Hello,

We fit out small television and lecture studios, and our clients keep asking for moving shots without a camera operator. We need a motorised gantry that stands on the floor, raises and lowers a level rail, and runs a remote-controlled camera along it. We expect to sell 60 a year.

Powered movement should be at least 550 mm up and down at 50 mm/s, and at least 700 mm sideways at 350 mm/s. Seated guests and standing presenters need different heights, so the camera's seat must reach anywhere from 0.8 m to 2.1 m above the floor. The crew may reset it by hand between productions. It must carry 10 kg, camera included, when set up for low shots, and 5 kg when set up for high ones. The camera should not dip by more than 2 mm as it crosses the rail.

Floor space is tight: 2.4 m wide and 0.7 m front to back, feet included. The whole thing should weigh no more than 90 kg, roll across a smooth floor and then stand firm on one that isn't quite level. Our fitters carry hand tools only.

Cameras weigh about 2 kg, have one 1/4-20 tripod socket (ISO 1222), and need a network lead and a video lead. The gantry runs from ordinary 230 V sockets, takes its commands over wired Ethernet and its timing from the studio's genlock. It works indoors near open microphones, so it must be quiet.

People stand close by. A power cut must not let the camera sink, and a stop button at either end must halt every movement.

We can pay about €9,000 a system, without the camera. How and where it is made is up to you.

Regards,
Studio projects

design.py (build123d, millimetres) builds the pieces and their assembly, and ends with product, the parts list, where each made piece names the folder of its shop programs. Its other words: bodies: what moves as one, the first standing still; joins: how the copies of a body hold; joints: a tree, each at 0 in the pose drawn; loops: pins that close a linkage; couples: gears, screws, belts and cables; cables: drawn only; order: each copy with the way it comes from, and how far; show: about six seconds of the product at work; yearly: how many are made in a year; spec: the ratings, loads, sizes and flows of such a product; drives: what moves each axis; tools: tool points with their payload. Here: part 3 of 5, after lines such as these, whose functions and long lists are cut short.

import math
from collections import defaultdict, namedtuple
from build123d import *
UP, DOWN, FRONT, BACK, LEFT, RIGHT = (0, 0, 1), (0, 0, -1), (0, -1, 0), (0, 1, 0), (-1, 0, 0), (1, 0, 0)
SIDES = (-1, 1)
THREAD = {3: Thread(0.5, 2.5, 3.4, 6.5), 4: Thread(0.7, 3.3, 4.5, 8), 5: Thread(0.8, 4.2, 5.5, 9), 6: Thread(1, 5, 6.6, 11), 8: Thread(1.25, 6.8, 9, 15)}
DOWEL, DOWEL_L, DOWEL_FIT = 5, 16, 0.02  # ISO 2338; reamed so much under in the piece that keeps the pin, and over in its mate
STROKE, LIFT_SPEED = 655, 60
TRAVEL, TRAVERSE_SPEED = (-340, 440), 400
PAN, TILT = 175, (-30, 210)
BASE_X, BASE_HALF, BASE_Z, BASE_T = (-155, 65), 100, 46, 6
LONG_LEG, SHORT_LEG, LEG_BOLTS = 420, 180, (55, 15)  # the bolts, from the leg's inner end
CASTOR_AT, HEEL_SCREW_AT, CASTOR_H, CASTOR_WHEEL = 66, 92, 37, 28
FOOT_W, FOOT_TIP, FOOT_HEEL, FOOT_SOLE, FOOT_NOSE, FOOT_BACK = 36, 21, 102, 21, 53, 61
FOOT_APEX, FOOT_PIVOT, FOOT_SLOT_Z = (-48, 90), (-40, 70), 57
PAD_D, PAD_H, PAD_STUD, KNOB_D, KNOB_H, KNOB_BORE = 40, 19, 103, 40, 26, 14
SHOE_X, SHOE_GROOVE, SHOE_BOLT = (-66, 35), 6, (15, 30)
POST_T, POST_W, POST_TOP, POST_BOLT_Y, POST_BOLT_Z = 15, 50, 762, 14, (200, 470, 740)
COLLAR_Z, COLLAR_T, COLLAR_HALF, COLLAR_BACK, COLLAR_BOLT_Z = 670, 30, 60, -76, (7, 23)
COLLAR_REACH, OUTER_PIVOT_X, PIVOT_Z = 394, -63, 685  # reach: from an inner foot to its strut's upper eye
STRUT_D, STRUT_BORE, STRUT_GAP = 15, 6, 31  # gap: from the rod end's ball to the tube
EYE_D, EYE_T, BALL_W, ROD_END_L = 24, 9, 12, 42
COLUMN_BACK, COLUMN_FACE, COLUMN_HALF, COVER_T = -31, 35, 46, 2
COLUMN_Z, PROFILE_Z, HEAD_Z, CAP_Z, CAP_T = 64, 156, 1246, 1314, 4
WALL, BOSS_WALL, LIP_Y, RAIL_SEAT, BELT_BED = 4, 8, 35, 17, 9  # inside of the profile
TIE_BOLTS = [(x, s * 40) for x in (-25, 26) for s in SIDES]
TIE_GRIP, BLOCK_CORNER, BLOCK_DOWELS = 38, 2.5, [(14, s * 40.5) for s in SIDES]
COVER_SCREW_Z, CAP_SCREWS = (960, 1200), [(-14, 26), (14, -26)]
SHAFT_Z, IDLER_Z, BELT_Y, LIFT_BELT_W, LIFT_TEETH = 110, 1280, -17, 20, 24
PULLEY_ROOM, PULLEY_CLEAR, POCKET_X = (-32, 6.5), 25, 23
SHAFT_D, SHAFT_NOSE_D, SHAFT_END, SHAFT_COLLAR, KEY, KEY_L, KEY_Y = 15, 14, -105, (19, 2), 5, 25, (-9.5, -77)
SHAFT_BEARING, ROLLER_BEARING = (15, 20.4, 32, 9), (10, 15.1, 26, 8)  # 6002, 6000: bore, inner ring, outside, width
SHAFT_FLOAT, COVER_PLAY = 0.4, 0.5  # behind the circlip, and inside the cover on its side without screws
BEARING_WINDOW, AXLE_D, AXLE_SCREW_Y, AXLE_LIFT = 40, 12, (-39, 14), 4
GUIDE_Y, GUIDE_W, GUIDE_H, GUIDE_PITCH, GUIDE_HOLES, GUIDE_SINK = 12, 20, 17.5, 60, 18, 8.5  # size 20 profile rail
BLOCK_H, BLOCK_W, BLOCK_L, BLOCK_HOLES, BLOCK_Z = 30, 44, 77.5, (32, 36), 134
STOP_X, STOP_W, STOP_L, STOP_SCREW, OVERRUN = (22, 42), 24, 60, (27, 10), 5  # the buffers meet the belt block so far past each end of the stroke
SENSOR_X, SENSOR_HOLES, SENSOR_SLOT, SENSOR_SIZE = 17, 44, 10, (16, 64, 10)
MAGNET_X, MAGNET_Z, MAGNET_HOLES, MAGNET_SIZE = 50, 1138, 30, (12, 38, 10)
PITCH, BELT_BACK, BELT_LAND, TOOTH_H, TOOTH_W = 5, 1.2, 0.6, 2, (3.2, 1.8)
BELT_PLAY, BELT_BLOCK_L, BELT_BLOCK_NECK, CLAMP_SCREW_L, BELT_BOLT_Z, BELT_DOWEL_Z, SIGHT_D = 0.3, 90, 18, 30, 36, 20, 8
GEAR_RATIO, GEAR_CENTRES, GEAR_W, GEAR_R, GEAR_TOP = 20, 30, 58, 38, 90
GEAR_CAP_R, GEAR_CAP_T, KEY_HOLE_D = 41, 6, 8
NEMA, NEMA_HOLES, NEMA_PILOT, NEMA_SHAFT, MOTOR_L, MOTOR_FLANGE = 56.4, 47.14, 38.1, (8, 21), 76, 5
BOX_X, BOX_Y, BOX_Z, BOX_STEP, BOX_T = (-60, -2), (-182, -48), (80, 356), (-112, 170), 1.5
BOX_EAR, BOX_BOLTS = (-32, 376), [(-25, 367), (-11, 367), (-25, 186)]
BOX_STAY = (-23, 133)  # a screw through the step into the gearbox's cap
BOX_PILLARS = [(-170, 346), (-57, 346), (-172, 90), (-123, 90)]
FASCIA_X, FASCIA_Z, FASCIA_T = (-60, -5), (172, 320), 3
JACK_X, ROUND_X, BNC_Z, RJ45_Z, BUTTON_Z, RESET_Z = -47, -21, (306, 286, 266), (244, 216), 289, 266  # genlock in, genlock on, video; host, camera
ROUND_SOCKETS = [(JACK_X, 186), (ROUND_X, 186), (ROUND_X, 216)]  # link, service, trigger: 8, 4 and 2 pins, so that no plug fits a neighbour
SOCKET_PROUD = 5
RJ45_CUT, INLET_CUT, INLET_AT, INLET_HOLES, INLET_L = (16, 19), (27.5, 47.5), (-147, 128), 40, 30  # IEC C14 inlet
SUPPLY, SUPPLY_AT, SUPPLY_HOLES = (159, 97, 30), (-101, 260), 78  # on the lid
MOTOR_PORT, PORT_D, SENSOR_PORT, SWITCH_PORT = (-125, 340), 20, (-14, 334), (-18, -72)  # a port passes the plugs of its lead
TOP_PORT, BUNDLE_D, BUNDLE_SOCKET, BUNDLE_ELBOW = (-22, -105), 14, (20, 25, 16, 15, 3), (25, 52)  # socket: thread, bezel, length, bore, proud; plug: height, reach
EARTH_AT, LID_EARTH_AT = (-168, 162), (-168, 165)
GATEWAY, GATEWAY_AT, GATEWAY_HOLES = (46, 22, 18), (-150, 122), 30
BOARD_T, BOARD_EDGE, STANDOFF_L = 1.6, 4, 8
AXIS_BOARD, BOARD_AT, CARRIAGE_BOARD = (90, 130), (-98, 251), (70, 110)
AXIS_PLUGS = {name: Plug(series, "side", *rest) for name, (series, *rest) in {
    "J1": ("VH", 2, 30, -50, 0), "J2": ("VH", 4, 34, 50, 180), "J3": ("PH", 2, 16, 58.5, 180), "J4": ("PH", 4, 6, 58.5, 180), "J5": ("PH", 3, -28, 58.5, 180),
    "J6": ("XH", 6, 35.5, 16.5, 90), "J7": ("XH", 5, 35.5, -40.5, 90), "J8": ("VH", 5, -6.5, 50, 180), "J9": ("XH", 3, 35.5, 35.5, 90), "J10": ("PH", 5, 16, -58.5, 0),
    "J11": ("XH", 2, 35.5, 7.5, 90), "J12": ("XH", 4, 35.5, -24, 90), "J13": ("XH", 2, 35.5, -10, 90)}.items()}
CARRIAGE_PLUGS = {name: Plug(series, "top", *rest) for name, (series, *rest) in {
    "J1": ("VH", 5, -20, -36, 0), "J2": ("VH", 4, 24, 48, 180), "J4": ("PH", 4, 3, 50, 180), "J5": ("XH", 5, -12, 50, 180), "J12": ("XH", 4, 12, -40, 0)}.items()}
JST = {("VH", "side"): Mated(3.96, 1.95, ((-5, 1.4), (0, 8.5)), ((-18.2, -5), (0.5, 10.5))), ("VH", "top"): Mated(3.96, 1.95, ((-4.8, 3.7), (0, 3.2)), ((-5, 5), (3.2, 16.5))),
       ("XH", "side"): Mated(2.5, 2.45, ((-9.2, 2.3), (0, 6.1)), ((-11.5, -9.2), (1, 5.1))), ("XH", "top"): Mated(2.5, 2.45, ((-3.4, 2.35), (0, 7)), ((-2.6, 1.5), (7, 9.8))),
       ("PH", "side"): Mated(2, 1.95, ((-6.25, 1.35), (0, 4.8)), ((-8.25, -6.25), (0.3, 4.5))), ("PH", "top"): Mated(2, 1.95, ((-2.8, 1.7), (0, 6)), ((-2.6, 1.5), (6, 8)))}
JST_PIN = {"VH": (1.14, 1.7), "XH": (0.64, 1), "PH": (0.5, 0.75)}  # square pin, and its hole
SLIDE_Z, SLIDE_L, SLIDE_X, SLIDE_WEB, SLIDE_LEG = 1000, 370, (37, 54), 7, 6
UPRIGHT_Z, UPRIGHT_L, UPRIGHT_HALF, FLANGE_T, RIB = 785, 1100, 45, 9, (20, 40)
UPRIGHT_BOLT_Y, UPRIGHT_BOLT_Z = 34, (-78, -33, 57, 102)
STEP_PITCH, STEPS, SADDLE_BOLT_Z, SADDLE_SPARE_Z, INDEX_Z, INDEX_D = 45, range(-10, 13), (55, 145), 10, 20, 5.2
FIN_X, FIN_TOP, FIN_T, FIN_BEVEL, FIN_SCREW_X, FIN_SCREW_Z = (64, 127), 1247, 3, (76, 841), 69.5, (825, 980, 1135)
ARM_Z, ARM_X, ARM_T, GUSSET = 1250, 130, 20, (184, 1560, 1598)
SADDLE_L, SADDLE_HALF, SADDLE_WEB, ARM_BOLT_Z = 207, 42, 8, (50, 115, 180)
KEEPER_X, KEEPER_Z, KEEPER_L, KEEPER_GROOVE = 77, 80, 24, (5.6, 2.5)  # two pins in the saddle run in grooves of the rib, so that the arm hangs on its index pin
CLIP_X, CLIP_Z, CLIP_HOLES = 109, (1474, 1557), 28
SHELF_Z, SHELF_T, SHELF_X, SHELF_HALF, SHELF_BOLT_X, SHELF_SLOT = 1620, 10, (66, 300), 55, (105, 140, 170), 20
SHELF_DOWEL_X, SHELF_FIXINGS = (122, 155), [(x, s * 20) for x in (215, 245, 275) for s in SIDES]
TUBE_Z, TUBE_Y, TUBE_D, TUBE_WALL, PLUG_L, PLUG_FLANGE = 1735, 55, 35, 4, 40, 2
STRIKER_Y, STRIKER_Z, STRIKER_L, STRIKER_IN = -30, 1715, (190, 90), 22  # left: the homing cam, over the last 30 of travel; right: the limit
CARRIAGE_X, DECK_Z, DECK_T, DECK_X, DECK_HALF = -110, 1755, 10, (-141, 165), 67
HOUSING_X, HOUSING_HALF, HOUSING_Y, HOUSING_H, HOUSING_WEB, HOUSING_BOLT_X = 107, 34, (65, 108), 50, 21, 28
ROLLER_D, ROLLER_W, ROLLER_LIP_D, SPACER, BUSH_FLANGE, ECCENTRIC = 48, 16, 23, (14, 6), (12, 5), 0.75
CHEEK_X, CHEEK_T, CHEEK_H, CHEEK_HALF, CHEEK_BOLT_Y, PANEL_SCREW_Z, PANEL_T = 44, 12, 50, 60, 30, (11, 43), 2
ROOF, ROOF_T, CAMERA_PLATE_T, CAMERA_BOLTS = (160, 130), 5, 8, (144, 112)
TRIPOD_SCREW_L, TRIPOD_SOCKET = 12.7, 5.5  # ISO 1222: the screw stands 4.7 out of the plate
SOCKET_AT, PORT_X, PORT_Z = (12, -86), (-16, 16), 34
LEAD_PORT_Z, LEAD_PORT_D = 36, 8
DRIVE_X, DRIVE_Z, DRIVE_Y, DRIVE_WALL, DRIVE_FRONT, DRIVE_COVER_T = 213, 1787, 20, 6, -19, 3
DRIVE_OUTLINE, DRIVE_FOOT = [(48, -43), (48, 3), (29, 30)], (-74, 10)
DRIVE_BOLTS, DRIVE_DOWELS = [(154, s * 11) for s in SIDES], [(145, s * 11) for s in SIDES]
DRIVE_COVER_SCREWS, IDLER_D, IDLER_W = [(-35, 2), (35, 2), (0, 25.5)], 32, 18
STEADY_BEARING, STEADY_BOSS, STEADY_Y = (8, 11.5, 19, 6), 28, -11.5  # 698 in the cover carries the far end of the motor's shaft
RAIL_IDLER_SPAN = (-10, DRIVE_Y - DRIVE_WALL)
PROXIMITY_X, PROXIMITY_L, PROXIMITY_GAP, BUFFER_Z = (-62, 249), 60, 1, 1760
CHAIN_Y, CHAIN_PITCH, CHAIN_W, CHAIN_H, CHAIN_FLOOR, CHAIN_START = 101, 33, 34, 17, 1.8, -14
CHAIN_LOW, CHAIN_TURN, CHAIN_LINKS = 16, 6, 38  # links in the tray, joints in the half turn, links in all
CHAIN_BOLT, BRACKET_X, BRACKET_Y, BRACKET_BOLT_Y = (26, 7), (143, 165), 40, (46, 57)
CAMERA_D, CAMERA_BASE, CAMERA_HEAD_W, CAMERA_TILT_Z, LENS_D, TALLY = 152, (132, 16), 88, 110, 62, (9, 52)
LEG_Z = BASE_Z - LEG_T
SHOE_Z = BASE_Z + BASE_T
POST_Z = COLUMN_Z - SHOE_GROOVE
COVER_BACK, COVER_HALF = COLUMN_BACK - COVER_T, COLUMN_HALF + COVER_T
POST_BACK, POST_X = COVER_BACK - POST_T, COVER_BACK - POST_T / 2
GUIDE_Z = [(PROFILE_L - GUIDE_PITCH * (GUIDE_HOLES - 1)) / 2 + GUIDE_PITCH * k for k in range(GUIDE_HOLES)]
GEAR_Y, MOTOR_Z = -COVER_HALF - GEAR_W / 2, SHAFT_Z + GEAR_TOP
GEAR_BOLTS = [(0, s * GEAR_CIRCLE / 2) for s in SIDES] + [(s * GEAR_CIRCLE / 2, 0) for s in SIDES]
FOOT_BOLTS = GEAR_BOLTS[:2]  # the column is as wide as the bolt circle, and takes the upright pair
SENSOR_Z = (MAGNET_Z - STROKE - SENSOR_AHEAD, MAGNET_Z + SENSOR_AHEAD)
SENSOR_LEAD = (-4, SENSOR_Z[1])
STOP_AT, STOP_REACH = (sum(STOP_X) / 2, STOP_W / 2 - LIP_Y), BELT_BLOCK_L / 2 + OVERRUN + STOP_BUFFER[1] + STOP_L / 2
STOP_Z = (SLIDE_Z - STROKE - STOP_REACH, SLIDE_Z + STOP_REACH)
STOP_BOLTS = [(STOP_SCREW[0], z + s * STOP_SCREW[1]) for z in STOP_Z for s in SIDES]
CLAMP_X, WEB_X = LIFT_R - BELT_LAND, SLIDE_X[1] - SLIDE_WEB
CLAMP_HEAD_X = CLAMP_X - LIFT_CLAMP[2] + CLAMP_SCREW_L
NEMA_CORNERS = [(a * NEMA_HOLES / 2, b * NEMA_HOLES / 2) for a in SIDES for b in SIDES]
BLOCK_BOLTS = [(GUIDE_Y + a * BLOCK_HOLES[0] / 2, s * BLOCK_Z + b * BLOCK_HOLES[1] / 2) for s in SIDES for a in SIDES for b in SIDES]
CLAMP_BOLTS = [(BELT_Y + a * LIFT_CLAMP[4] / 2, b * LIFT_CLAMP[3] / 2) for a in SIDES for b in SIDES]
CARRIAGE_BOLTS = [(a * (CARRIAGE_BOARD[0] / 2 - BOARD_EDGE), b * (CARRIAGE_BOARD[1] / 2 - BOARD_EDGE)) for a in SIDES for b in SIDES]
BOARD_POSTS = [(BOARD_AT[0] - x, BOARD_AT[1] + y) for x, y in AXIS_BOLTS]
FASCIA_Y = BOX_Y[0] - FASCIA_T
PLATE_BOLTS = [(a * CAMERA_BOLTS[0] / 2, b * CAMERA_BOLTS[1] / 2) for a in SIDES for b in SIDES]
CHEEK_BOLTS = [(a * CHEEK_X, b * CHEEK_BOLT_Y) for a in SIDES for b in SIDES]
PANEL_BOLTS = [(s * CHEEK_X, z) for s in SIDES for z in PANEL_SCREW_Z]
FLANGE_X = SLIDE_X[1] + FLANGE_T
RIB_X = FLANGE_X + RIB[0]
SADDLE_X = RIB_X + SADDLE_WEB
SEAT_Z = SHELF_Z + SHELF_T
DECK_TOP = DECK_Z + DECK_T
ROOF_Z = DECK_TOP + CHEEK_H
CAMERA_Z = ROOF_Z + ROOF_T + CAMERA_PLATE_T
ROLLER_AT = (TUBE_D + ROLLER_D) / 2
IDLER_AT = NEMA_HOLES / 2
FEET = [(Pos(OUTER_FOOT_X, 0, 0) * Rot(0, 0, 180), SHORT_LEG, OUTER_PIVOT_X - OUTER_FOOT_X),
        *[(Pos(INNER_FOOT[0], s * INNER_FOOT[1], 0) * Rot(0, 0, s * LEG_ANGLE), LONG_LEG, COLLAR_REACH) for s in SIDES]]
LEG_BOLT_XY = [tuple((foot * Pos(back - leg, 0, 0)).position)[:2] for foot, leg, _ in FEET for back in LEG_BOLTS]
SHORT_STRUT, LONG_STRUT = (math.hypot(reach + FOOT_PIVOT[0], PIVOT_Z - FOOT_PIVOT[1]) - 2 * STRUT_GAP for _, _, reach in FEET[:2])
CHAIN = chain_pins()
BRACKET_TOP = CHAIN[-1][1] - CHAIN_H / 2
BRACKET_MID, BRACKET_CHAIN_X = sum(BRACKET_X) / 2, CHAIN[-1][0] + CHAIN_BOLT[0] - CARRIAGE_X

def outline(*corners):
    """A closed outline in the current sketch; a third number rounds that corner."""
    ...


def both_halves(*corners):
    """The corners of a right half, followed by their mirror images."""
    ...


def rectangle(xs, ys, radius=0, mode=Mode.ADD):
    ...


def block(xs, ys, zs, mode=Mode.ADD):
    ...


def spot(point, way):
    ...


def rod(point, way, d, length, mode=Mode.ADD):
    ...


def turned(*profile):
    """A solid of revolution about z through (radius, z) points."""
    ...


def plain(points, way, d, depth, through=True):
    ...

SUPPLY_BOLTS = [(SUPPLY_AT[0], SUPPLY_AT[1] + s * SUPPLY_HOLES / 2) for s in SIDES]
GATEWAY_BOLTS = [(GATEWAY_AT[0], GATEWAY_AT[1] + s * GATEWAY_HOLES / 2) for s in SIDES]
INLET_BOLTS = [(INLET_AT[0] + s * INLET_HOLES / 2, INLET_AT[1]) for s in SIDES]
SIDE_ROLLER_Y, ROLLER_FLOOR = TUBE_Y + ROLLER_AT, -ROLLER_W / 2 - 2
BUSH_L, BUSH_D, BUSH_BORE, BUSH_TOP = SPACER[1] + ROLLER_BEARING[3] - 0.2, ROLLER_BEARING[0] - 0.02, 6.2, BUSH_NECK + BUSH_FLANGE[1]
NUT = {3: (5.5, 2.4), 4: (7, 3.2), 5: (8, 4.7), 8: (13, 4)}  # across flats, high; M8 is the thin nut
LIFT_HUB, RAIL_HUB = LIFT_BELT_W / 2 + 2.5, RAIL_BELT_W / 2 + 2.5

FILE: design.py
# ---------------------------------------------------------------- bought: electrics
def make_mains_plug():
    """An angled IEC C13 plug; its lead leaves along -y."""
    with BuildPart() as plug:
        block((-11.9, 11.9), (-20.9, -4.1), (-14, 3))
        with BuildSketch(Plane.XY.offset(3)):
            outline(*both_halves((6, -42, 2), (15, -26, 4), (15, -2, 4)))
        extrude(amount=16)
        for x in (-7, 0, 7):
            block((x - 1, x + 1), (-14.5, -10.5), (-14, 0), Mode.SUBTRACT)
    return plug.part


def make_earth_tag():
    with BuildPart() as tag:
        with BuildSketch():
            Circle(4)
            rectangle((-2, 2), (-12, 0))
            Circle(2.15, mode=Mode.SUBTRACT)
        extrude(amount=1)
    return tag.part


def make_power_supply():
    length, width, height = SUPPLY
    with BuildPart() as supply:
        block((-width / 2, width / 2), (-length / 2, length / 2), (0, height))
        block((-width / 2 + 2, width / 2 - 2), (length / 2 - 14, length / 2), (16, height - 1), Mode.SUBTRACT)  # terminal strip, under its cover
        with Locations((0, -7, height)):
            with GridLocations(12, 12, 7, 11):
                Cylinder(3, 2, mode=Mode.SUBTRACT)  # vents
        plain([(0, s * SUPPLY_HOLES / 2, 0) for s in SIDES], UP, 3, 5)
    return supply.part


def make_network_gateway():
    length, width, height = GATEWAY
    with BuildPart() as gateway:
        block((-length / 2, length / 2), (-width / 2, width / 2), (0, height))
        block((-length / 2, 10 - length / 2), (-6, 6), (6, 14), Mode.SUBTRACT)  # RJ45
        plain([(s * GATEWAY_HOLES / 2, 0, 0) for s in SIDES], UP, 3, 5)
    return gateway.part


def make_mains_inlet():
    with BuildPart() as inlet:
        with BuildSketch():
            outline(*both_halves((16, -26, 2), (INLET_HOLES / 2 + 5, 0, 5), (16, 26, 2)))
        extrude(amount=3)
        block((0.1 - INLET_CUT[0] / 2, INLET_CUT[0] / 2 - 0.1), (0.1 - INLET_CUT[1] / 2, INLET_CUT[1] / 2 - 0.1), (-INLET_L, 0))
        block((-12, 12), (-21, -4), (-14, 3), Mode.SUBTRACT)
        for x in (-7, 0, 7):
            block((x - 1, x + 1), (-14.5, -10.5), (-14, -1))
        block((-10, 10), (9, 21), (3, 6))  # rocker
        plain([(s * INLET_HOLES / 2, 0, 3) for s in SIDES], DOWN, THREAD[3].clear, 3)
    return inlet.part


def make_panel_part(thread, bezel, length, bore=0, proud=3):
    """A round socket, button or lamp: its bezel stands on z = 0, its thread passes the panel."""
    with BuildPart() as part:
        add(turned((0, -length), (thread / 2, -length), (thread / 2, 0), (bezel / 2, 0), (bezel / 2, 1.5), (thread / 2, 2), (thread / 2, proud), (0, proud)))
        if bore:
            rod((0, 0, proud), DOWN, bore, 9, Mode.SUBTRACT)
    return part.part


def make_round_plug():
    with BuildPart() as plug:
        add(turned((0, -8), (6, -8), (6, 0), (9, 0), (9.5, 1), (9.5, 9), (8, 10), (8, 28), (5.5, 36), (0, 36)))
    return plug.part


def make_round_socket():
    """GX16: one shell for every number of pins."""
    return make_panel_part(16, 19, 10, 12.1, SOCKET_PROUD)


def make_network_socket():
    w, h = RJ45_CUT
    with BuildPart() as socket:
        block((-w / 2 - 1.5, w / 2 + 1.5), (-h / 2 - 1.5, h / 2 + 1.5), (0, 1.5))
        block((0.1 - w / 2, w / 2 - 0.1), (0.1 - h / 2, h / 2 - 0.1), (-24, 0))
        block((-w / 2 - 0.4, w / 2 + 0.4), (-3, 3), (-FASCIA_T - 2, -FASCIA_T))  # snap barbs
        block((-6, 6), (-4, 4), (-12, 1.5), Mode.SUBTRACT)
        block((-3, 3), (-6.5, 0), (-12, 1.5), Mode.SUBTRACT)
    return socket.part


def make_network_plug():
    with BuildPart() as plug:
        block((-5.85, 5.85), (-3.95, 3.95), (-10, 4))
        with BuildSketch(Plane.XZ):
            outline(*both_halves((6.5, 4), (6.5, 12, 2), (4, 20)))
        extrude(amount=4.5, both=True)
    return plug.part


def latches(z, play=0, mode=Mode.ADD):
    """The two barbs that lock and key a plug in the bundle's socket, whose mouth lies at z."""
    reach = BUNDLE_SOCKET[3] / 2 + 0.4 + play
    block((-reach, reach), (-2 - play, 2 + play), (z - 7 - play, z - 5), mode)


def make_bundle_socket():
    body = make_panel_part(*BUNDLE_SOCKET)
    with BuildPart() as socket:
        add(body)
        latches(BUNDLE_SOCKET[4], 0.1, Mode.SUBTRACT)
    return socket.part


def make_bundle_plug():
    """An elbow whose collet grips the bundle, which leaves along -y."""
    height, reach = BUNDLE_ELBOW
    with BuildPart() as plug:
        add(turned((0, -8), (BUNDLE_SOCKET[3] / 2 - 0.05, -8), (BUNDLE_SOCKET[3] / 2 - 0.05, 0), (12, 0), (12, height + 10), (10, height + 12), (0, height + 12)))
        latches(0)
        rod((0, 0, height), FRONT, 20, reach - 14)
        rod((0, 14 - reach, height), FRONT, 23, 14)
    return plug.part


def make_blanking_plug():
    with BuildPart() as plug:
        add(turned((0, -8), (BUNDLE_SOCKET[3] / 2 - 0.05, -8), (BUNDLE_SOCKET[3] / 2 - 0.05, 0), (12, 0), (12, 2), (11, 3), (0, 3)))
        latches(0)
    return plug.part


def make_connector(series, entry, ways):
    """A board's header with its plug on, the first pin at the origin."""
    pitch, end, header, plug = JST[series, entry]
    row, (pin, _) = (ways - 1) * pitch, JST_PIN[series]
    with BuildPart() as connector:
        block((-end, row + end), *header)
        block((0.5 - end, row + end - 0.5), *plug)
        with GridLocations(pitch, 1, ways, 1, align=Align.MIN):
            Box(pin, pin, 2 * BOARD_T, align=(Align.CENTER, Align.CENTER, Align.MAX))
    return connector.part


def make_grommet(hole, bore, panel):
    with BuildPart() as grommet:
        add(turned((bore / 2, 2), (hole / 2 + 1, 2), (hole / 2 + 2, 0), (hole / 2, 0), (hole / 2, -panel), (hole / 2 + 1.5, -panel), (hole / 2, -panel - 2), (bore / 2, -panel - 2)))
    return grommet.part


def make_sensor_case(width, length, height, holes, m, slot=0):
    with BuildPart() as case:
        with BuildSketch():
            RectangleRounded(width, length, 3)
        extrude(amount=height)
        chamfer(case.edges().group_by(Axis.Z)[-1], 0.5)
        with BuildSketch():
            with GridLocations(1, holes, 1, 2):
                SlotCenterToCenter(slot, THREAD[m].clear, rotation=90) if slot else Circle(THREAD[m].clear / 2)
        extrude(amount=height, mode=Mode.SUBTRACT)
    return case.part


def make_proximity_sensor():
    with BuildPart() as sensor:
        add(turned((0, 0), (3.5, 0), (4, 0.5), (4, PROXIMITY_L - 4), (3, PROXIMITY_L - 4), (3, PROXIMITY_L), (0, PROXIMITY_L)))
    return sensor.part


def chain_cheeks(outer, inner):
    """Side plates of a drag chain link: the outer pair has the holes at x = 0, the inner pair the pins one pitch on."""
    half, r, mid = CHAIN_W / 2, CHAIN_H / 2, CHAIN_PITCH / 2
    for s in SIDES:
        if outer:
            rod((0, s * half, 0), (0, -s, 0), CHAIN_H, 2)
            block((0, mid + 4), (s * half, s * (half - 2)), (-r, r))
            rod((0, s * half, 0), (0, -s, 0), 6.2, 2, Mode.SUBTRACT)
        if inner:
            rod((CHAIN_PITCH, s * (half - 2.1), 0), (0, -s, 0), CHAIN_H, 1.9)
            block((mid - 4, CHAIN_PITCH), (s * (half - 2.1), s * (half - 4)), (-r, r))
            rod((CHAIN_PITCH, s * half, 0), (0, -s, 0), 6, 3)
        block((mid - 4, mid + 4), (s * half, s * (half - 4)), (-r, r))

def make_chain_link():
    with BuildPart() as link:
        chain_cheeks(True, True)
        for s in SIDES:
            block((CHAIN_PITCH / 2 - 4, CHAIN_PITCH / 2 + 4), (-CHAIN_W / 2, CHAIN_W / 2), (s * CHAIN_H / 2, s * (CHAIN_H / 2 - CHAIN_FLOOR)))
    return link.part


def make_chain_end(fixed):
    """The end link in the tray (fixed) or on the carriage, with its mounting floor."""
    s, x = (1, CHAIN_PITCH - CHAIN_BOLT[0]) if fixed else (-1, CHAIN_BOLT[0])
    with BuildPart() as end:
        chain_cheeks(not fixed, fixed)
        block((x - 5 * s, CHAIN_PITCH / 2 + 4 * s), (-CHAIN_W / 2, CHAIN_W / 2), (s * CHAIN_H / 2, s * (CHAIN_H / 2 - CHAIN_FLOOR)))
        with Locations(*[(x, a * CHAIN_BOLT[1], 0) for a in SIDES]):
            Hole(THREAD[4].clear / 2)
    return end.part


def make_camera_base():
    d, height = CAMERA_BASE
    with BuildPart() as base:
        add(turned((3.175, 0), (d / 2 - 2, 0), (d / 2, 2), (d / 2, height), (20.05, height), (20.05, height - 2), (24, height - 2), (24, height - 6.1), (0, height - 6.1), (0, TRIPOD_SOCKET), (3.175, TRIPOD_SOCKET)))
    return base.part


def make_camera_yoke():
    r, (d, height), gap = CAMERA_D / 2, CAMERA_BASE, CAMERA_HEAD_W / 2 + 0.5
    with BuildPart() as yoke:
        with BuildSketch(Plane.XZ):
            outline((0, height - 6), (23.9, height - 6), (23.9, height - 2.1), (20, height - 2.1), (20, height + 0.3), (d / 2 + 2, height + 0.3), (r, height + 18, 30), (r, CAMERA_TILT_Z), (0, CAMERA_TILT_Z))
            with Locations((0, CAMERA_TILT_Z)):
                Circle(r)
            rectangle((-r, 0), (0, CAMERA_TILT_Z + r), mode=Mode.SUBTRACT)
        revolve(axis=Axis.Z)
        with BuildSketch(Plane.YZ):  # the head swings in here
            with Locations((0, CAMERA_TILT_Z)):
                Circle(r + 1)
            rectangle((-r - 1, r + 1), (CAMERA_TILT_Z - 62, CAMERA_TILT_Z))
        extrude(amount=gap, both=True, mode=Mode.SUBTRACT)
        rod((-gap - 8, 0, CAMERA_TILT_Z), RIGHT, 30.1, 2 * gap + 16, Mode.SUBTRACT)
    return yoke.part


def make_camera_head():
    r = CAMERA_D / 2
    with BuildPart() as head:
        Sphere(r, rotation=(0, 90, 0))
        Box(CAMERA_HEAD_W, CAMERA_D, CAMERA_D, mode=Mode.INTERSECT)
        rod((-CAMERA_HEAD_W / 2 - 8.4, 0, 0), RIGHT, 30, CAMERA_HEAD_W + 16.8)
        add(Rot(90 - TALLY[1], 0, 0) * turned((0, r - 2), (TALLY[0] / 2, r - 2), (TALLY[0] / 2, r), (TALLY[0] / 2 - 1.5, r + 0.6), (0, r + 0.6)))
        add(Rot(90, 0, 0) * Pos(0, 8, 0) * turned((0, r - 18), (LENS_D / 2 - 16, r - 19), (LENS_D / 2 - 10, r - 22), (LENS_D / 2 - 6, r - 22), (LENS_D / 2 - 6, r - 16), (LENS_D / 2, r - 12), (LENS_D / 2, r), (0, r)), mode=Mode.SUBTRACT)
    return head.part


# ---------------------------------------------------------------- putting it together
PLACES, BODIES = defaultdict(list), defaultdict(list, frame=[])
JOINS, JOINTS, COUPLES, DRIVES, CABLES = [], [], [], [], []
SCREW_NORM = {"Cap": "ISO4762", "Button": "ISO7380", "Countersunk": "ISO10642", "Set": "ISO4026"}


def facing(point, way, x_dir=RIGHT):
    return Location(Plane(origin=point, x_dir=x_dir, z_dir=way))


def against(way):
    return tuple(-Vector(way))


def copies(name, piece):
    return [place * piece for place in PLACES[name]]


class Unit:
    """A sub-assembly. It notes the place and the body of each copy, and the step at which it goes in."""

    def __init__(self, name, frame=Pos(), body="frame"):
        self.name, self.frame, self.body, self.steps = name, frame, body, []

    def part(self, name, frame=Pos(), body=None):
        return Unit(f"{self.name} {name}", self.frame * frame, body or self.body)

    def point(self, point):
        return [round(v, 3) for v in (self.frame * Pos(*point)).position]

    def way(self, way):
        return [round(v, 6) for v in (self.frame * Pos(*way)).position - self.frame.position]

    def add(self, piece, *places, body=None):
        first = len(PLACES[piece]) + 1
        PLACES[piece] += [self.frame * place for place in places or [Pos()]]
        names = [f"{piece}-{n}" for n in range(first, len(PLACES[piece]) + 1)]
        BODIES[body or self.body] += names
        return names

    def step(self, names, way=UP, travel=80, **how):
        self.steps.append({"put": names, "from": self.way(way), "travel": travel, **how} if self.steps else {"put": names})
        return names[0]

    def put(self, piece, *places, way=UP, travel=80, body=None):
        return self.step(self.add(piece, *places, body=body), way, travel)

    def lace(self, piece, place, body=None):
        self.steps.append({"put": self.add(piece, place, body=body), "in_place": "threaded"})
        return self.steps[-1]["put"][0]

    def screws(self, kind, m, length, points, way, body=None, reach=20):
        """way leads into the work. Screws and studs go in with thread lock; those that are set or slackened go in dry."""
        return self.put(f"{kind} screw M{m}x{length}", *[spot(p, against(way)) for p in points], way=against(way), travel=length + reach, body=body)

    def nuts(self, piece, points, way, travel=30):
        return self.put(piece, *[spot(p, against(way)) for p in points], way=against(way), travel=travel)

    def dowels(self, keeper, points, way, length=DOWEL_L, sunk=DOWEL_L / 2, piece="Dowel", body=None):
        """Presses pins so deep into a piece; way leads into it."""
        pins = self.add(piece, *[spot(Vector(p) + Vector(way) * (sunk - length), way) for p in points], body=body)
        self.step(pins, against(way), length + 10)
        JOINS.extend([pin, keeper, "press"] for pin in pins)

    def locators(self, keeper, points, way, body=None):
        """A round pin places the mate, and a diamond pin, pressed in with its lands across the line of the two, clocks it."""
        first, second = map(Vector, points)
        self.dowels(keeper, [first], way, body=body)
        pin = self.put("Diamond pin", facing(second - Vector(way) * DOWEL_L / 2, way, second - first), way=against(way), travel=DOWEL_L + 10, body=body)
        JOINS.append([pin, keeper, "press"])

    def fit(self, unit, way=UP, travel=120, **how):
        self.steps += [{"group": unit.name, "steps": unit.steps}, {"put": ["@" + unit.name], "from": self.way(way), "travel": travel, **how}]

    def hinge(self, name, at, axis, on=None, **how):
        JOINTS.append({"name": name, "type": "hinge", "on": on or self.body, "moves": name, "at": self.point(at), "axis": self.way(axis), **how})

    def route(self, *points, body=None):
        return [(body or self.body, self.point(p)) for p in points]


def cable(d, *routes, finish="black rubber"):
    stops = [stop for route in routes for stop in route]
    CABLES.append({"d": d, "finish": finish, "through": [[body, point] for body, point in stops]})


def build_stand(lift):
    """Base, feet, post and collar."""
    lift.put("Base plate", Pos(0, 0, BASE_Z))
    for n, (place, length, _) in enumerate(FEET, 1):
        foot = lift.part(f"foot {n}", place)
        foot.put("Foot bracket")
        foot.put("Long leg" if length == LONG_LEG else "Short leg", Pos(0, 0, LEG_Z), way=DOWN)
        foot.screws("Button", 6, 16, [(-HEEL_SCREW_AT, 0, LEG_Z)], UP)
        castor = Pos(-CASTOR_AT, 0, LEG_Z)
        foot.step(foot.add("Castor fork", castor) + foot.add("Castor wheel", castor), DOWN)
        foot.step(foot.add("Levelling stud") + foot.add("Levelling pad"), DOWN, 140)
        foot.put("Star knob", Pos(0, 0, PAD_H + PAD_STUD - KNOB_BORE))  # with permanent thread lock, so that it turns the foot both ways
        lift.fit(foot, DOWN, 150)
    lift.screws("Button", 6, 12, [(x, y, SHOE_Z) for x, y in LEG_BOLT_XY], DOWN)
    lift.put("Post shoe", Pos(0, 0, SHOE_Z))
    lift.screws("Cap", 6, 16, [(SHOE_BOLT[0], s * SHOE_BOLT[1], BASE_Z) for s in SIDES], UP)
    lift.put("Post", Pos(POST_X, 0, POST_Z))
    lift.screws("Cap", 6, 30, [(POST_X, s * POST_BOLT_Y, BASE_Z) for s in SIDES], UP)
    lift.put("Collar", Pos(0, 0, COLLAR_Z), travel=120)
    for s in SIDES:
        lift.screws("Button", 5, 45, [(POST_X, s * COLLAR_HALF, COLLAR_Z + z) for z in COLLAR_BOLT_Z], (0, -s, 0))


def build_struts(lift):
    lower = (FOOT_PIVOT[0], 0, FOOT_PIVOT[1])
    for n, ((place, _, reach), side) in enumerate(zip(FEET, (0, *SIDES)), 1):
        foot, length = lift.part(f"foot {n}", place), (LONG_STRUT if side else SHORT_STRUT) + 2 * STRUT_GAP
        foot.steps = lift.steps
        stay = foot.part("strut", Pos(*lower) * Rot(0, -math.degrees(math.atan2(reach + FOOT_PIVOT[0], PIVOT_Z - FOOT_PIVOT[1])), 0))
        stay.put("Long strut" if side else "Short strut", Pos(0, 0, STRUT_GAP))
        for end, way in ((Rot(0, 180, 0), DOWN), (Pos(0, 0, length), UP)):
            stay.put("Thin nut M8", end * Pos(0, 0, -STRUT_GAP), way=way)
            stay.put("Rod end", end, way=way)
        foot.fit(stay, turn={"at": foot.point(lower), "axis": foot.way(BACK), "angle": 10})
        foot.screws("Button", 8, 35, [(FOOT_PIVOT[0], FOOT_W / 2, FOOT_PIVOT[1])], FRONT)
        if side:
            foot.screws("Button", 8, 25, [(-reach, side * BALL_W / 2, PIVOT_Z)], (0, -side, 0))
        else:
            foot.screws("Button", 8, 35, [(-reach, FOOT_W / 2, PIVOT_Z)], FRONT)


def build_column(lift):
    """Profile, guide, belt drive and slide."""
    column, shaft, idler, rotor = lift.part("column"), *[f"{lift.name} {part}" for part in ("shaft", "idler", "rotor")]
    across = lambda y, z: facing((0, y, z), BACK)
    column.put("Column profile", Pos(0, 0, PROFILE_Z))
    column.put("Guide rail", Pos(RAIL_SEAT, GUIDE_Y, PROFILE_Z + 0.5), way=RIGHT)
    column.screws("Cap", 5, 16, [(RAIL_SEAT + GUIDE_H - GUIDE_SINK, GUIDE_Y, PROFILE_Z + z) for z in GUIDE_Z], LEFT)
    column.put("Stop block", *[Pos(0, 0, z) for z in STOP_Z], way=RIGHT)
    column.screws("Countersunk", 5, 25, [(x, -COLUMN_HALF, z) for x, z in STOP_BOLTS], BACK)
    for z, s in zip(STOP_Z, (1, -1)):
        column.put("Stop buffer", spot((*STOP_AT, z + s * STOP_L / 2), (0, 0, s)), way=(0, 0, s), travel=30)
    column.put("Guide block", *[Pos(RAIL_SEAT, GUIDE_Y, SLIDE_Z + s * BLOCK_Z) for s in SIDES], travel=480, body="lift")

    foot = column.part("foot", body=shaft)
    housing = foot.put("Foot block", Pos(0, 0, COLUMN_Z), body="frame")
    foot.locators(housing, [(x, y, PROFILE_Z) for x, y in BLOCK_DOWELS], DOWN, body="frame")
    pulley = foot.put("Lift pulley", across(BELT_Y, SHAFT_Z), way=LEFT)
    bearing = lambda unit, y: unit.add("Shaft bearing inner", across(y, SHAFT_Z)) + unit.add("Shaft bearing outer", across(y, SHAFT_Z), body="frame")
    key = lambda y, d: facing((3 - d / 2, y, SHAFT_Z), LEFT, BACK)
    spindle = foot.part("spindle")
    axle = spindle.put("Drive shaft", across(0, SHAFT_Z))
    bond = lambda rings: JOINS.extend([[rings[0], axle, "glue"], [rings[1], housing, "glue"]])  # retaining compound that a puller parts
    rings = bearing(spindle, COLUMN_HALF - SHAFT_COLLAR[1] - SHAFT_BEARING[3])
    spindle.step(rings, FRONT, 170)
    bond(rings)
    spindle.put("Key", key(KEY_Y[0], SHAFT_D), way=LEFT)
    foot.fit(spindle, BACK, 170)
    rings = bearing(foot, SHAFT_FLOAT - COLUMN_HALF)
    foot.step(rings, FRONT)
    bond(rings)
    foot.put("Circlip", across(-COLUMN_HALF - 1, SHAFT_Z), way=FRONT)
    foot.screws("Set", 4, 5, [(3 - SHAFT_D / 2 - KEY - 5, BELT_Y + LIFT_HUB + 4, SHAFT_Z)], RIGHT)
    foot.put("Key", key(KEY_Y[1], SHAFT_NOSE_D), way=LEFT)
    column.fit(foot, DOWN)
    column.screws("Cap", 5, 50, [(x, y, PROFILE_Z - TIE_GRIP) for x, y in TIE_BOLTS], UP, reach=70)

    head = column.part("head")
    head.locators(head.put("Head block", Pos(0, 0, HEAD_Z)), [(x, y, HEAD_Z) for x, y in BLOCK_DOWELS], UP)
    wheel = head.step(head.add("Lift idler", across(BELT_Y, IDLER_Z), body=idler) + head.add("Lift idler hub", across(BELT_Y, IDLER_Z)), LEFT)
    head.put("Idler axle", across(0, IDLER_Z), way=BACK, travel=110)
    head.screws("Cap", 5, 35, [(0, y, CAP_Z - 6) for y in AXLE_SCREW_Y], DOWN)
    column.fit(head)
    column.screws("Cap", 5, 50, [(x, y, HEAD_Z + TIE_GRIP) for x, y in TIE_BOLTS], DOWN, reach=50)

    # The plate hangs on its slack screws while the belt's ends are laid in, and is drawn tight in full view before the slide goes on
    grip = column.part("belt clamp", Pos(0, 0, SLIDE_Z), "lift")
    grip.dowels(grip.put("Belt block"), [(WEB_X, BELT_Y, s * BELT_DOWEL_Z) for s in SIDES], LEFT, sunk=DOWEL_L - SLIDE_WEB + 1)
    clamp = grip.put("Lift belt clamp", facing((CLAMP_X, BELT_Y, 0), RIGHT, UP), way=LEFT)
    grip.screws("Cap", 4, CLAMP_SCREW_L, [(CLAMP_HEAD_X, y, z) for y, z in CLAMP_BOLTS], LEFT)
    column.fit(grip, RIGHT)
    belt = column.lace("Lift belt", Pos(0, BELT_Y, SHAFT_Z))
    column.put("Slide", Pos(0, 0, SLIDE_Z), way=RIGHT, body="lift")
    column.screws("Countersunk", 5, 12, [(SLIDE_X[1], y, SLIDE_Z + z) for y, z in BLOCK_BOLTS], LEFT, "lift")
    column.screws("Countersunk", 6, 20, [(SLIDE_X[1], BELT_Y, SLIDE_Z + s * BELT_BOLT_Z) for s in SIDES], LEFT, "lift")

    gear = Pos(0, GEAR_Y, SHAFT_Z)
    worm = column.add("Worm", gear * Pos(GEAR_CENTRES, 0, 0), body=rotor) + column.add("Worm wheel", gear, body=shaft)
    column.step(column.add("Gearbox", gear) + worm, FRONT)
    column.screws("Cap", 6, 25, [(x, PULLEY_ROOM[0], SHAFT_Z + z) for x, z in FOOT_BOLTS], FRONT, reach=90)
    column.put("Gearbox cap", facing((0, GEAR_Y - GEAR_W / 2, SHAFT_Z), FRONT), way=FRONT)
    column.screws("Countersunk", 6, 16, [(x, GEAR_Y - GEAR_W / 2 - GEAR_CAP_T, SHAFT_Z + z) for x, z in GEAR_BOLTS], BACK)

    column.put("Column cover", Pos(0, 0, COLUMN_Z), way=LEFT, travel=100)
    column.screws("Button", 4, 10, [(COVER_BACK, 0, z) for z in COVER_SCREW_Z], RIGHT)
    column.put("Column cap", Pos(0, 0, CAP_Z))
    column.screws("Countersunk", 4, 10, [(x, y, CAP_Z + CAP_T) for x, y in CAP_SCREWS], DOWN)
    column.put("Limit switch", *[facing((SENSOR_X, -COVER_HALF, z), FRONT) for z in SENSOR_Z], way=FRONT)
    column.screws("Button", 4, 20, [(SENSOR_X, -COVER_HALF - SENSOR_SIZE[2], z + s * SENSOR_HOLES / 2) for z in SENSOR_Z for s in SIDES], BACK)
    column.put("Column grommet", spot((SENSOR_LEAD[0], -COVER_HALF, SENSOR_LEAD[1]), FRONT), way=FRONT, travel=25)
    column.put("Switch magnet", facing((MAGNET_X, -COLUMN_HALF, MAGNET_Z), FRONT), way=FRONT, body="lift")
    column.screws("Button", 3, 16, [(MAGNET_X, -COLUMN_HALF - MAGNET_SIZE[2], MAGNET_Z + s * MAGNET_HOLES / 2) for s in SIDES], BACK, "lift")

    build_control_box(column)
    motor = facing((GEAR_CENTRES, GEAR_Y, MOTOR_Z), DOWN)
    by = column.add("Lift motor", motor) + column.add("Lift rotor", motor, body=rotor)
    column.step(by + column.add("Lift brake", motor) + column.add("Lift encoder", motor), travel=40)
    column.screws("Cap", 5, 16, [(GEAR_CENTRES + x, GEAR_Y + y, MOTOR_Z + MOTOR_FLANGE) for x, y in NEMA_CORNERS], DOWN, reach=180)
    column.put("Motor grommet", spot((BOX_X[1], *MOTOR_PORT), RIGHT), way=RIGHT, travel=25)  # split: it closes round the lead once the plugs are through
    build_lid(column)

    column.hinge(shaft, (0, 0, SHAFT_Z), FRONT)
    column.hinge(idler, (0, BELT_Y, IDLER_Z), FRONT)
    column.hinge(rotor, (GEAR_CENTRES, GEAR_Y, MOTOR_Z), UP)
    COUPLES.extend([{"follows": shaft, "drive": "lift", "ratio": 360 / (LIFT_TEETH * PITCH), "between": [pulley, clamp], "belt": belt},
                    {"follows": idler, "drive": shaft, "between": [wheel, pulley], "belt": belt},
                    {"follows": rotor, "drive": shaft, "ratio": GEAR_RATIO, "between": worm, "unit": True}])
    # 600 rpm at full speed: 0.6 N m x 20 x 0.6 at the pulley, and 1 N m from rest. A column lifts 270 N at most, with the loaded carriage at its end.
    DRIVES.append({"joint": "lift", "by": by, "rated": 375, "peak": 620, "speed": LIFT_SPEED, "brake": True})
    return column


def build_earth_stud(unit, x, at, inward, tail):
    """x: the sheet's outer face. The washer's teeth bite into a spot that is masked in anodising."""
    on_stud = lambda height: (x + inward[0] * (BOX_T + height), *at)
    unit.screws("Button", 4, 12, [(x, *at)], inward)
    unit.put("Serrated washer", spot(on_stud(0), inward), way=inward)
    unit.nuts("Nut M4", [on_stud(0.5)], against(inward), 80)
    unit.put("Earth tag", facing(on_stud(0.5 + NUT[4][1]), inward, tail), way=inward)
    unit.nuts("Nut M4", [on_stud(1.5 + NUT[4][1])], against(inward), 80)


def connector_name(plug):
    return f"Connector {plug.series}{plug.ways} {plug.entry}"


def on_board(plug):
    return Pos(plug.x, plug.y, BOARD_T) * Rot(0, 0, plug.turn)


def build_board(unit, piece, place, plugs, way):
    board = unit.part(piece.lower(), place)
    bare = board.put(piece)
    for plug in plugs.values():
        JOINS.append([board.put(connector_name(plug), on_board(plug), travel=20), bare, "solder"])
    unit.fit(board, way)


AXIS_PLACE, CARRIAGE_PLACE = facing((BOX_X[1] - BOX_T - STANDOFF_L, *BOARD_AT), LEFT, FRONT), facing((0, 0, DECK_TOP + STANDOFF_L), UP, LEFT)
GATEWAY_MOUTH = (BOX_X[1] - BOX_T - 10, GATEWAY_AT[0], GATEWAY_AT[1] + GATEWAY[0] / 2)


def build_control_box(column):
    """All that works on 24 V stays in the box, where its plugs are in reach with the lid off."""
    wall_x, (front, back), top, inside = BOX_X[1], BOX_Y, BOX_Z[1], BOX_X[1] - BOX_T
    on_front = lambda x, z: facing((x, FASCIA_Y, z), FRONT)
    box = column.part("box")
    box.put("Control box")
    box.put("Board standoff", *[spot((inside, y, z), LEFT) for y, z in BOARD_POSTS], way=LEFT)
    box.screws("Button", 3, 5, [(wall_x, y, z) for y, z in BOARD_POSTS], LEFT)
    column.fit(box, FRONT)
    column.screws("Button", 4, 10, [(x, back - BOX_T, z) for x, z in BOX_BOLTS], BACK)
    column.screws("Button", 4, 6, [(BOX_STAY[0], BOX_STEP[0] - BOX_T, BOX_STAY[1])], BACK)
    column.put("Box grommet", spot((SENSOR_PORT[0], back - BOX_T, SENSOR_PORT[1]), FRONT), way=FRONT, travel=25)
    column.put("Switch grommet", Pos(*SWITCH_PORT, top), travel=25)
    panel = column.put("Socket panel", way=FRONT)
    link, service, trigger = ROUND_SOCKETS
    for piece, nut, places in (("Service socket", "Panel nut", [service]), ("Trigger socket", "Panel nut", [trigger]),
                               ("Round socket", "Panel nut", [link]), ("Stop button", "Panel nut", [(ROUND_X, BUTTON_Z)]),
                               ("Reset button", "Sensor nut", [(ROUND_X, RESET_Z)]), ("Sync socket", "Sync socket nut", [(JACK_X, z) for z in BNC_Z])):
        column.put(nut, *[facing((x, front + BOX_T, z), BACK, UP) for x, z in places], way=LEFT)
        column.put(piece, *[on_front(x, z) for x, z in places], way=FRONT)
    for z in RJ45_Z:
        JOINS.append([column.put("Network socket", on_front(JACK_X, z), way=FRONT), panel, "snap"])
    column.put("Round plug", on_front(*ROUND_SOCKETS[0]) * Pos(0, 0, SOCKET_PROUD), way=FRONT)
    column.put("Bundle socket nut", facing((*TOP_PORT, top - BOX_T), DOWN), way=LEFT)
    column.put("Bundle socket", Pos(*TOP_PORT, top))
    build_earth_stud(column, wall_x, EARTH_AT, LEFT, UP)
    build_board(column, "Axis board", AXIS_PLACE, AXIS_PLUGS, LEFT)
    column.screws("Button", 3, 5, [(inside - STANDOFF_L - BOARD_T, y, z) for y, z in BOARD_POSTS], RIGHT)
    column.put("Network gateway", facing((inside, *GATEWAY_AT), LEFT, DOWN), way=LEFT)
    column.screws("Button", 3, 5, [(wall_x, y, z) for y, z in GATEWAY_BOLTS], LEFT)
    column.put("Network plug", facing(GATEWAY_MOUTH, UP, BACK), travel=12)
    column.put("Lid pillar", *[facing((inside, y, z), LEFT, UP) for y, z in BOX_PILLARS], way=LEFT)
    column.screws("Button", 4, 10, [(wall_x, y, z) for y, z in BOX_PILLARS], LEFT)


def build_lid(column):
    """All that carries mains comes away with the lid."""
    lid, face, inside = column.part("lid"), BOX_X[0], BOX_X[0] + BOX_T
    lid.put("Box lid")
    lid.put("Power supply", facing((inside, *SUPPLY_AT), RIGHT, FRONT), way=RIGHT)
    lid.put("Washer M3", *[spot((face, y, z), LEFT) for y, z in SUPPLY_BOLTS], way=LEFT)  # the supply takes 3 of screw at most
    lid.screws("Button", 3, 5, [(face - 0.5, y, z) for y, z in SUPPLY_BOLTS], RIGHT)
    build_earth_stud(lid, face, LID_EARTH_AT, RIGHT, UP)
    inlet = facing((face, *INLET_AT), LEFT, FRONT)
    lid.put("Mains inlet", inlet, way=LEFT)
    lid.screws("Button", 3, 8, [(face - 3, y, z) for y, z in INLET_BOLTS], RIGHT)
    lid.nuts("Nut M3", [(inside, y, z) for y, z in INLET_BOLTS], LEFT)
    column.fit(lid, LEFT)
    column.screws("Button", 4, 10, [(face, y, z) for y, z in BOX_PILLARS], RIGHT)
    column.put("Mains plug", inlet, way=LEFT)


def build_arm(lift):
    upright = lift.part("upright", body="lift")
    upright.put("Upright", Pos(0, 0, UPRIGHT_Z))
    upright.put("Cable fin", Pos(0, -RIB[1] / 2, UPRIGHT_Z), way=FRONT)
    upright.screws("Button", 4, 8, [(FIN_SCREW_X, -RIB[1] / 2 - FIN_T, z) for z in FIN_SCREW_Z], BACK)
    lift.fit(upright, RIGHT)
    lift.screws("Countersunk", 6, 16, [(FLANGE_X, s * UPRIGHT_BOLT_Y, SLIDE_Z + z) for s in SIDES for z in UPRIGHT_BOLT_Z], LEFT, "lift")
    arm = lift.part("arm", body="lift")
    arm.locators(arm.put("Arm", Pos(0, 0, ARM_Z)), [(x, 0, SHELF_Z) for x in SHELF_DOWEL_X], DOWN)
    saddle = arm.put("Arm saddle", Pos(0, 0, ARM_Z), way=LEFT)
    for s in SIDES:
        arm.dowels(saddle, [(KEEPER_X, s * SADDLE_HALF, ARM_Z + KEEPER_Z)], (0, -s, 0), KEEPER_L, KEEPER_L, "Keeper pin")
    arm.screws("Countersunk", 6, 20, [(RIB_X + 0.2, 0, ARM_Z + z) for z in ARM_BOLT_Z], RIGHT)
    arm.put("Shelf", Pos(0, 0, SHELF_Z))
    arm.screws("Countersunk", 6, 25, [(x, 0, SEAT_Z) for x in SHELF_BOLT_X], DOWN)
    arm.put("Cable clip", *[facing((CLIP_X, -ARM_T / 2, z), FRONT) for z in CLIP_Z], way=FRONT)
    arm.screws("Button", 4, 10, [(CLIP_X + s * CLIP_HOLES / 2, -ARM_T / 2 - 2, z) for s in SIDES for z in CLIP_Z], BACK)
    lift.fit(arm, UP, UPRIGHT_Z + UPRIGHT_L - ARM_Z + 20)
    lift.put("Index pin", spot((ARM_X, 0, ARM_Z + INDEX_Z), LEFT), way=RIGHT, body="lift")
    lift.screws("Cap", 6, 35, [(SADDLE_X, s * UPRIGHT_BOLT_Y, ARM_Z + z) for s in SIDES for z in SADDLE_BOLT_Z], LEFT, "lift")


def build_lift(name, frame):
    lift = Unit(name, frame)
    build_stand(lift)
    lift.fit(build_column(lift), RIGHT, 500)
    lift.screws("Cap", 6, 25, [(POST_BACK, s * POST_BOLT_Y, z) for s in SIDES for z in POST_BOLT_Z], RIGHT)
    build_struts(lift)
    build_arm(lift)
    return lift


def build_wheel_housing(carriage, name, frame, rear):
    housing, face = carriage.part(name, frame), ROLLER_BEARING[3] / 2
    housing.put("Wheel housing")
    for way_in, place, eccentric in ((BACK, facing((0, -TUBE_Y, ROLLER_AT), BACK), False), (BACK, facing((0, -TUBE_Y, -ROLLER_AT), BACK), True), (FRONT, Pos(0, -SIDE_ROLLER_Y, 0), rear)):
        body = f"roller {len(PLACES['Roller']) + 1}"
        wheel = housing.part(body, place * Pos(-ECCENTRIC * eccentric, 0, 0))
        roller = wheel.put("Roller", body=body)
        outer = wheel.step(wheel.add("Roller bearing outer", Pos(0, 0, -face), body=body) + wheel.add("Roller bearing inner", Pos(0, 0, -face)))
        wheel.put("Bore circlip", Pos(0, 0, face), body=body)
        wheel.put("Roller spacer", Pos(0, 0, -face - SPACER[1]), way=DOWN)
        housing.fit(wheel, way_in)
        wheel.steps = housing.steps
        bush, length, head = ("Eccentric bush", 35, (ECCENTRIC, 0, face + BUSH_TOP)) if eccentric else ("Plain bush", 30, (0, 0, face + BUSH_FLANGE[1]))
        wheel.put(bush, Pos(0, 0, face))
        wheel.screws("Cap", 6, length, [head], DOWN)
        wheel.hinge(body, (0, 0, 0), UP)
        JOINS.append([outer, roller, "press"])
    housing_steps, housing.steps = housing.steps, carriage.steps
    carriage.steps += [{"group": housing.name, "steps": housing_steps}]
    housing.step(["@" + housing.name], FRONT)
    housing.screws("Cap", 5, 50, [(s * HOUSING_BOLT_X, 6 - HOUSING_Y[1], DECK_Z + DECK_T / 2 - TUBE_Z) for s in SIDES], BACK)


def build_traverse_drive(carriage):
    drive = carriage.part("drive", Pos(DRIVE_X, 0, DRIVE_Z))
    drive.put("Drive housing")
    motor, face = drive.part("motor"), facing((0, DRIVE_Y, 0), FRONT)
    by = motor.add("Rail motor", face) + motor.add("Rail rotor", face, body="rail pulley")
    motor.step(by + motor.add("Rail encoder", face))
    pulley = motor.put("Rail pulley", facing((0, 0, 0), BACK), way=FRONT, body="rail pulley")
    motor.screws("Set", 4, 5, [(NEMA_SHAFT[0] / 2 - 0.5 + 5, RAIL_HUB + 3, 0)], LEFT, "rail pulley")
    drive.fit(motor, BACK)
    drive.screws("Cap", 5, 16, [(s * IDLER_AT, DRIVE_Y + MOTOR_FLANGE, IDLER_AT) for s in SIDES], FRONT)
    drive.screws("Cap", 5, 45, [(s * IDLER_AT, DRIVE_Y + MOTOR_FLANGE, -IDLER_AT) for s in SIDES], FRONT)
    for n, s in enumerate(SIDES, 1):
        at, body = (s * IDLER_AT, 0, -IDLER_AT), f"rail idler {n}"
        idler = drive.step(drive.add("Rail idler", facing(at, BACK), body=body) + drive.add("Rail idler hub", facing(at, BACK)), FRONT)
        drive.nuts("Lock nut M5", [(at[0], RAIL_IDLER_SPAN[0], at[2])], BACK)
        drive.hinge(body, at, BACK)
        COUPLES.append({"follows": body, "drive": "traverse", "friction": True, "between": [idler, "Rail belt-1"]})
    loop = drive.lace("Rail belt loop", Pos())
    cover, ring = drive.part("cover"), facing((0, STEADY_Y, 0), FRONT)
    plate = cover.put("Drive cover")
    JOINS.append([cover.step(cover.add("Steady bearing outer", ring) + cover.add("Steady bearing inner", ring, body="rail pulley"), BACK), plate, "glue"])
    drive.fit(cover, FRONT)
    drive.screws("Button", 4, 10, [(x, DRIVE_FRONT - DRIVE_COVER_T, z) for x, z in DRIVE_COVER_SCREWS], BACK)
    drive.put("Rail buffer", spot((DRIVE_OUTLINE[0][0], 0, BUFFER_Z - DRIVE_Z), RIGHT), way=RIGHT)
    drive.hinge("rail pulley", (0, 0, 0), BACK)
    COUPLES.append({"follows": "rail pulley", "drive": body, "between": [pulley, idler], "belt": loop, "crossed": True})
    # 300 rpm at full speed: 0.8 N m at the pulley, and 1.1 N m from rest. The belt's pull, 160 N, is shared by the motor's bearing and the cover's.
    DRIVES.append({"joint": "traverse", "by": by, "rated": 60, "peak": 85, "speed": TRAVERSE_SPEED})
    carriage.fit(drive)
    carriage.screws("Cap", 5, 20, [(x, y, DECK_TOP + DRIVE_FOOT[1]) for x, y in DRIVE_BOLTS], DOWN)

def build_carriage():
    carriage = Unit("carriage", Pos(CARRIAGE_X, 0, 0), "carriage")
    carriage.locators(carriage.put("Carriage deck", Pos(0, 0, DECK_Z)), [(x, y, DECK_TOP) for x, y in DRIVE_DOWELS], DOWN)
    carriage.put("Proximity sensor", *[Pos(x, STRIKER_Y, STRIKER_Z + 4 + PROXIMITY_GAP) for x in PROXIMITY_X])
    carriage.put("Sensor nut", *[Pos(x, STRIKER_Y, DECK_TOP) for x in PROXIMITY_X])
    carriage.put("Sensor nut", *[facing((x, STRIKER_Y, DECK_Z), DOWN) for x in PROXIMITY_X], way=DOWN)
    for turn in (0, 180):
        for s in SIDES:
            build_wheel_housing(carriage, f"housing {len(PLACES['Wheel housing']) + 1}", Rot(0, 0, turn) * Pos(s * HOUSING_X, 0, TUBE_Z), turn > 0)
    build_traverse_drive(carriage)
    carriage.put("Rail buffer", spot((DECK_X[0], 0, BUFFER_Z), LEFT), way=LEFT)
    carriage.put("Chain bracket", Pos(BRACKET_MID, 0, DECK_TOP))
    carriage.screws("Cap", 5, 20, [(BRACKET_MID, y, DECK_TOP + 10) for y in BRACKET_BOLT_Y], DOWN)
    carriage.put("Deck standoff", *[Pos(x, y, DECK_TOP) for x, y in CARRIAGE_BOLTS])
    build_board(carriage, "Carriage board", CARRIAGE_PLACE, CARRIAGE_PLUGS, UP)
    carriage.screws("Button", 3, 5, [(x, y, DECK_TOP + STANDOFF_L + BOARD_T) for x, y in CARRIAGE_BOLTS], DOWN)
    carriage.put("Box cheek", *[Pos(s * CHEEK_X, 0, DECK_TOP) for s in SIDES])
    carriage.screws("Cap", 5, 20, [(x, y, DECK_Z) for x, y in CHEEK_BOLTS], UP)
    carriage.put("Front panel", Pos(0, -CHEEK_HALF, DECK_TOP), way=FRONT)
    carriage.put("Rear panel", Pos(0, CHEEK_HALF, DECK_TOP), way=BACK)
    for s in SIDES:
        carriage.screws("Button", 4, 10, [(x, s * (CHEEK_HALF + PANEL_T), DECK_TOP + z) for x, z in PANEL_BOLTS], (0, -s, 0))
    carriage.put("Panel grommet", *[spot((x, CHEEK_HALF + PANEL_T, DECK_TOP + PORT_Z), BACK) for x in PORT_X], way=BACK)
    carriage.put("Cheek grommet", spot((CHEEK_X + CHEEK_T / 2, 0, DECK_TOP + PORT_Z), RIGHT), way=RIGHT, travel=25)
    carriage.put("Lead grommet", spot((SOCKET_AT[0], -CHEEK_HALF - PANEL_T, DECK_TOP + LEAD_PORT_Z), FRONT), way=FRONT)
    socket = spot((*SOCKET_AT, DECK_TOP), DOWN)
    carriage.put("Round socket", socket, way=DOWN)
    carriage.put("Panel nut", Pos(*SOCKET_AT, DECK_TOP + PANEL_T))
    carriage.put("Round plug", socket * Pos(0, 0, SOCKET_PROUD), way=DOWN)
    carriage.put("Head plate", Pos(0, 0, ROOF_Z))
    carriage.screws("Countersunk", 5, 16, [(x, y, ROOF_Z + ROOF_T) for x, y in CHEEK_BOLTS], DOWN)
    return carriage


def build_camera(gantry):
    camera = Unit("camera", Pos(CARRIAGE_X, 0, CAMERA_Z), "carriage")
    base, yoke, head = camera.add("Camera base") + camera.add("Camera yoke", body="pan") + camera.add("Camera head", Pos(0, 0, CAMERA_TILT_Z), body="tilt")
    camera.step([base, yoke, head])
    camera.put("Camera plate", Pos(0, 0, -CAMERA_PLATE_T), way=DOWN)
    camera.put("Tripod screw", spot((0, 0, -CAMERA_PLATE_T), DOWN), way=DOWN)
    camera.hinge("pan", (0, 0, 0), UP, range=[-PAN, PAN])
    camera.hinge("tilt", (0, 0, CAMERA_TILT_Z), LEFT, on="pan", range=list(TILT))
    DRIVES.extend({"joint": joint, "by": by, "rated": 0.4, "peak": 0.8, "speed": 60} for joint, by in (("pan", [base, yoke]), ("tilt", [yoke, head])))
    gantry.fit(camera)
    gantry.put("Thumb screw", *[spot((CARRIAGE_X + x, y, ROOF_Z), DOWN) for x, y in PLATE_BOLTS], way=DOWN, travel=16, body="carriage")


CHAIN_STEP, CHAIN_BEND = 2 * CHAIN_PITCH, 180 / CHAIN_TURN  # the carriage's move that rolls one link on


def on_chain(x, z, heading):
    return Pos(x, CHAIN_Y, z) * Rot(0, -heading, 0)


def build_chain(rail):
    for k, (x, z, heading) in enumerate(CHAIN[:-1]):
        bent, play = CHAIN_BEND * (CHAIN_LOW <= k < CHAIN_LOW + CHAIN_TURN), 1.5 * (k > 0)
        rail.lace("Chain link", on_chain(x, z, heading), f"link {k + 1}")
        rail.hinge(f"link {k + 1}", (x, CHAIN_Y, z), BACK, on=k and f"link {k}", limp=True, range=[-play - bent, CHAIN_BEND + play - bent])
    rail.lace("Chain end", on_chain(*CHAIN[-1]), "carriage")
    rail.screws("Button", 4, 10, [(CARRIAGE_X + BRACKET_CHAIN_X, CHAIN_Y + s * CHAIN_BOLT[1], BRACKET_TOP + CHAIN_FLOOR) for s in SIDES], DOWN, "carriage")
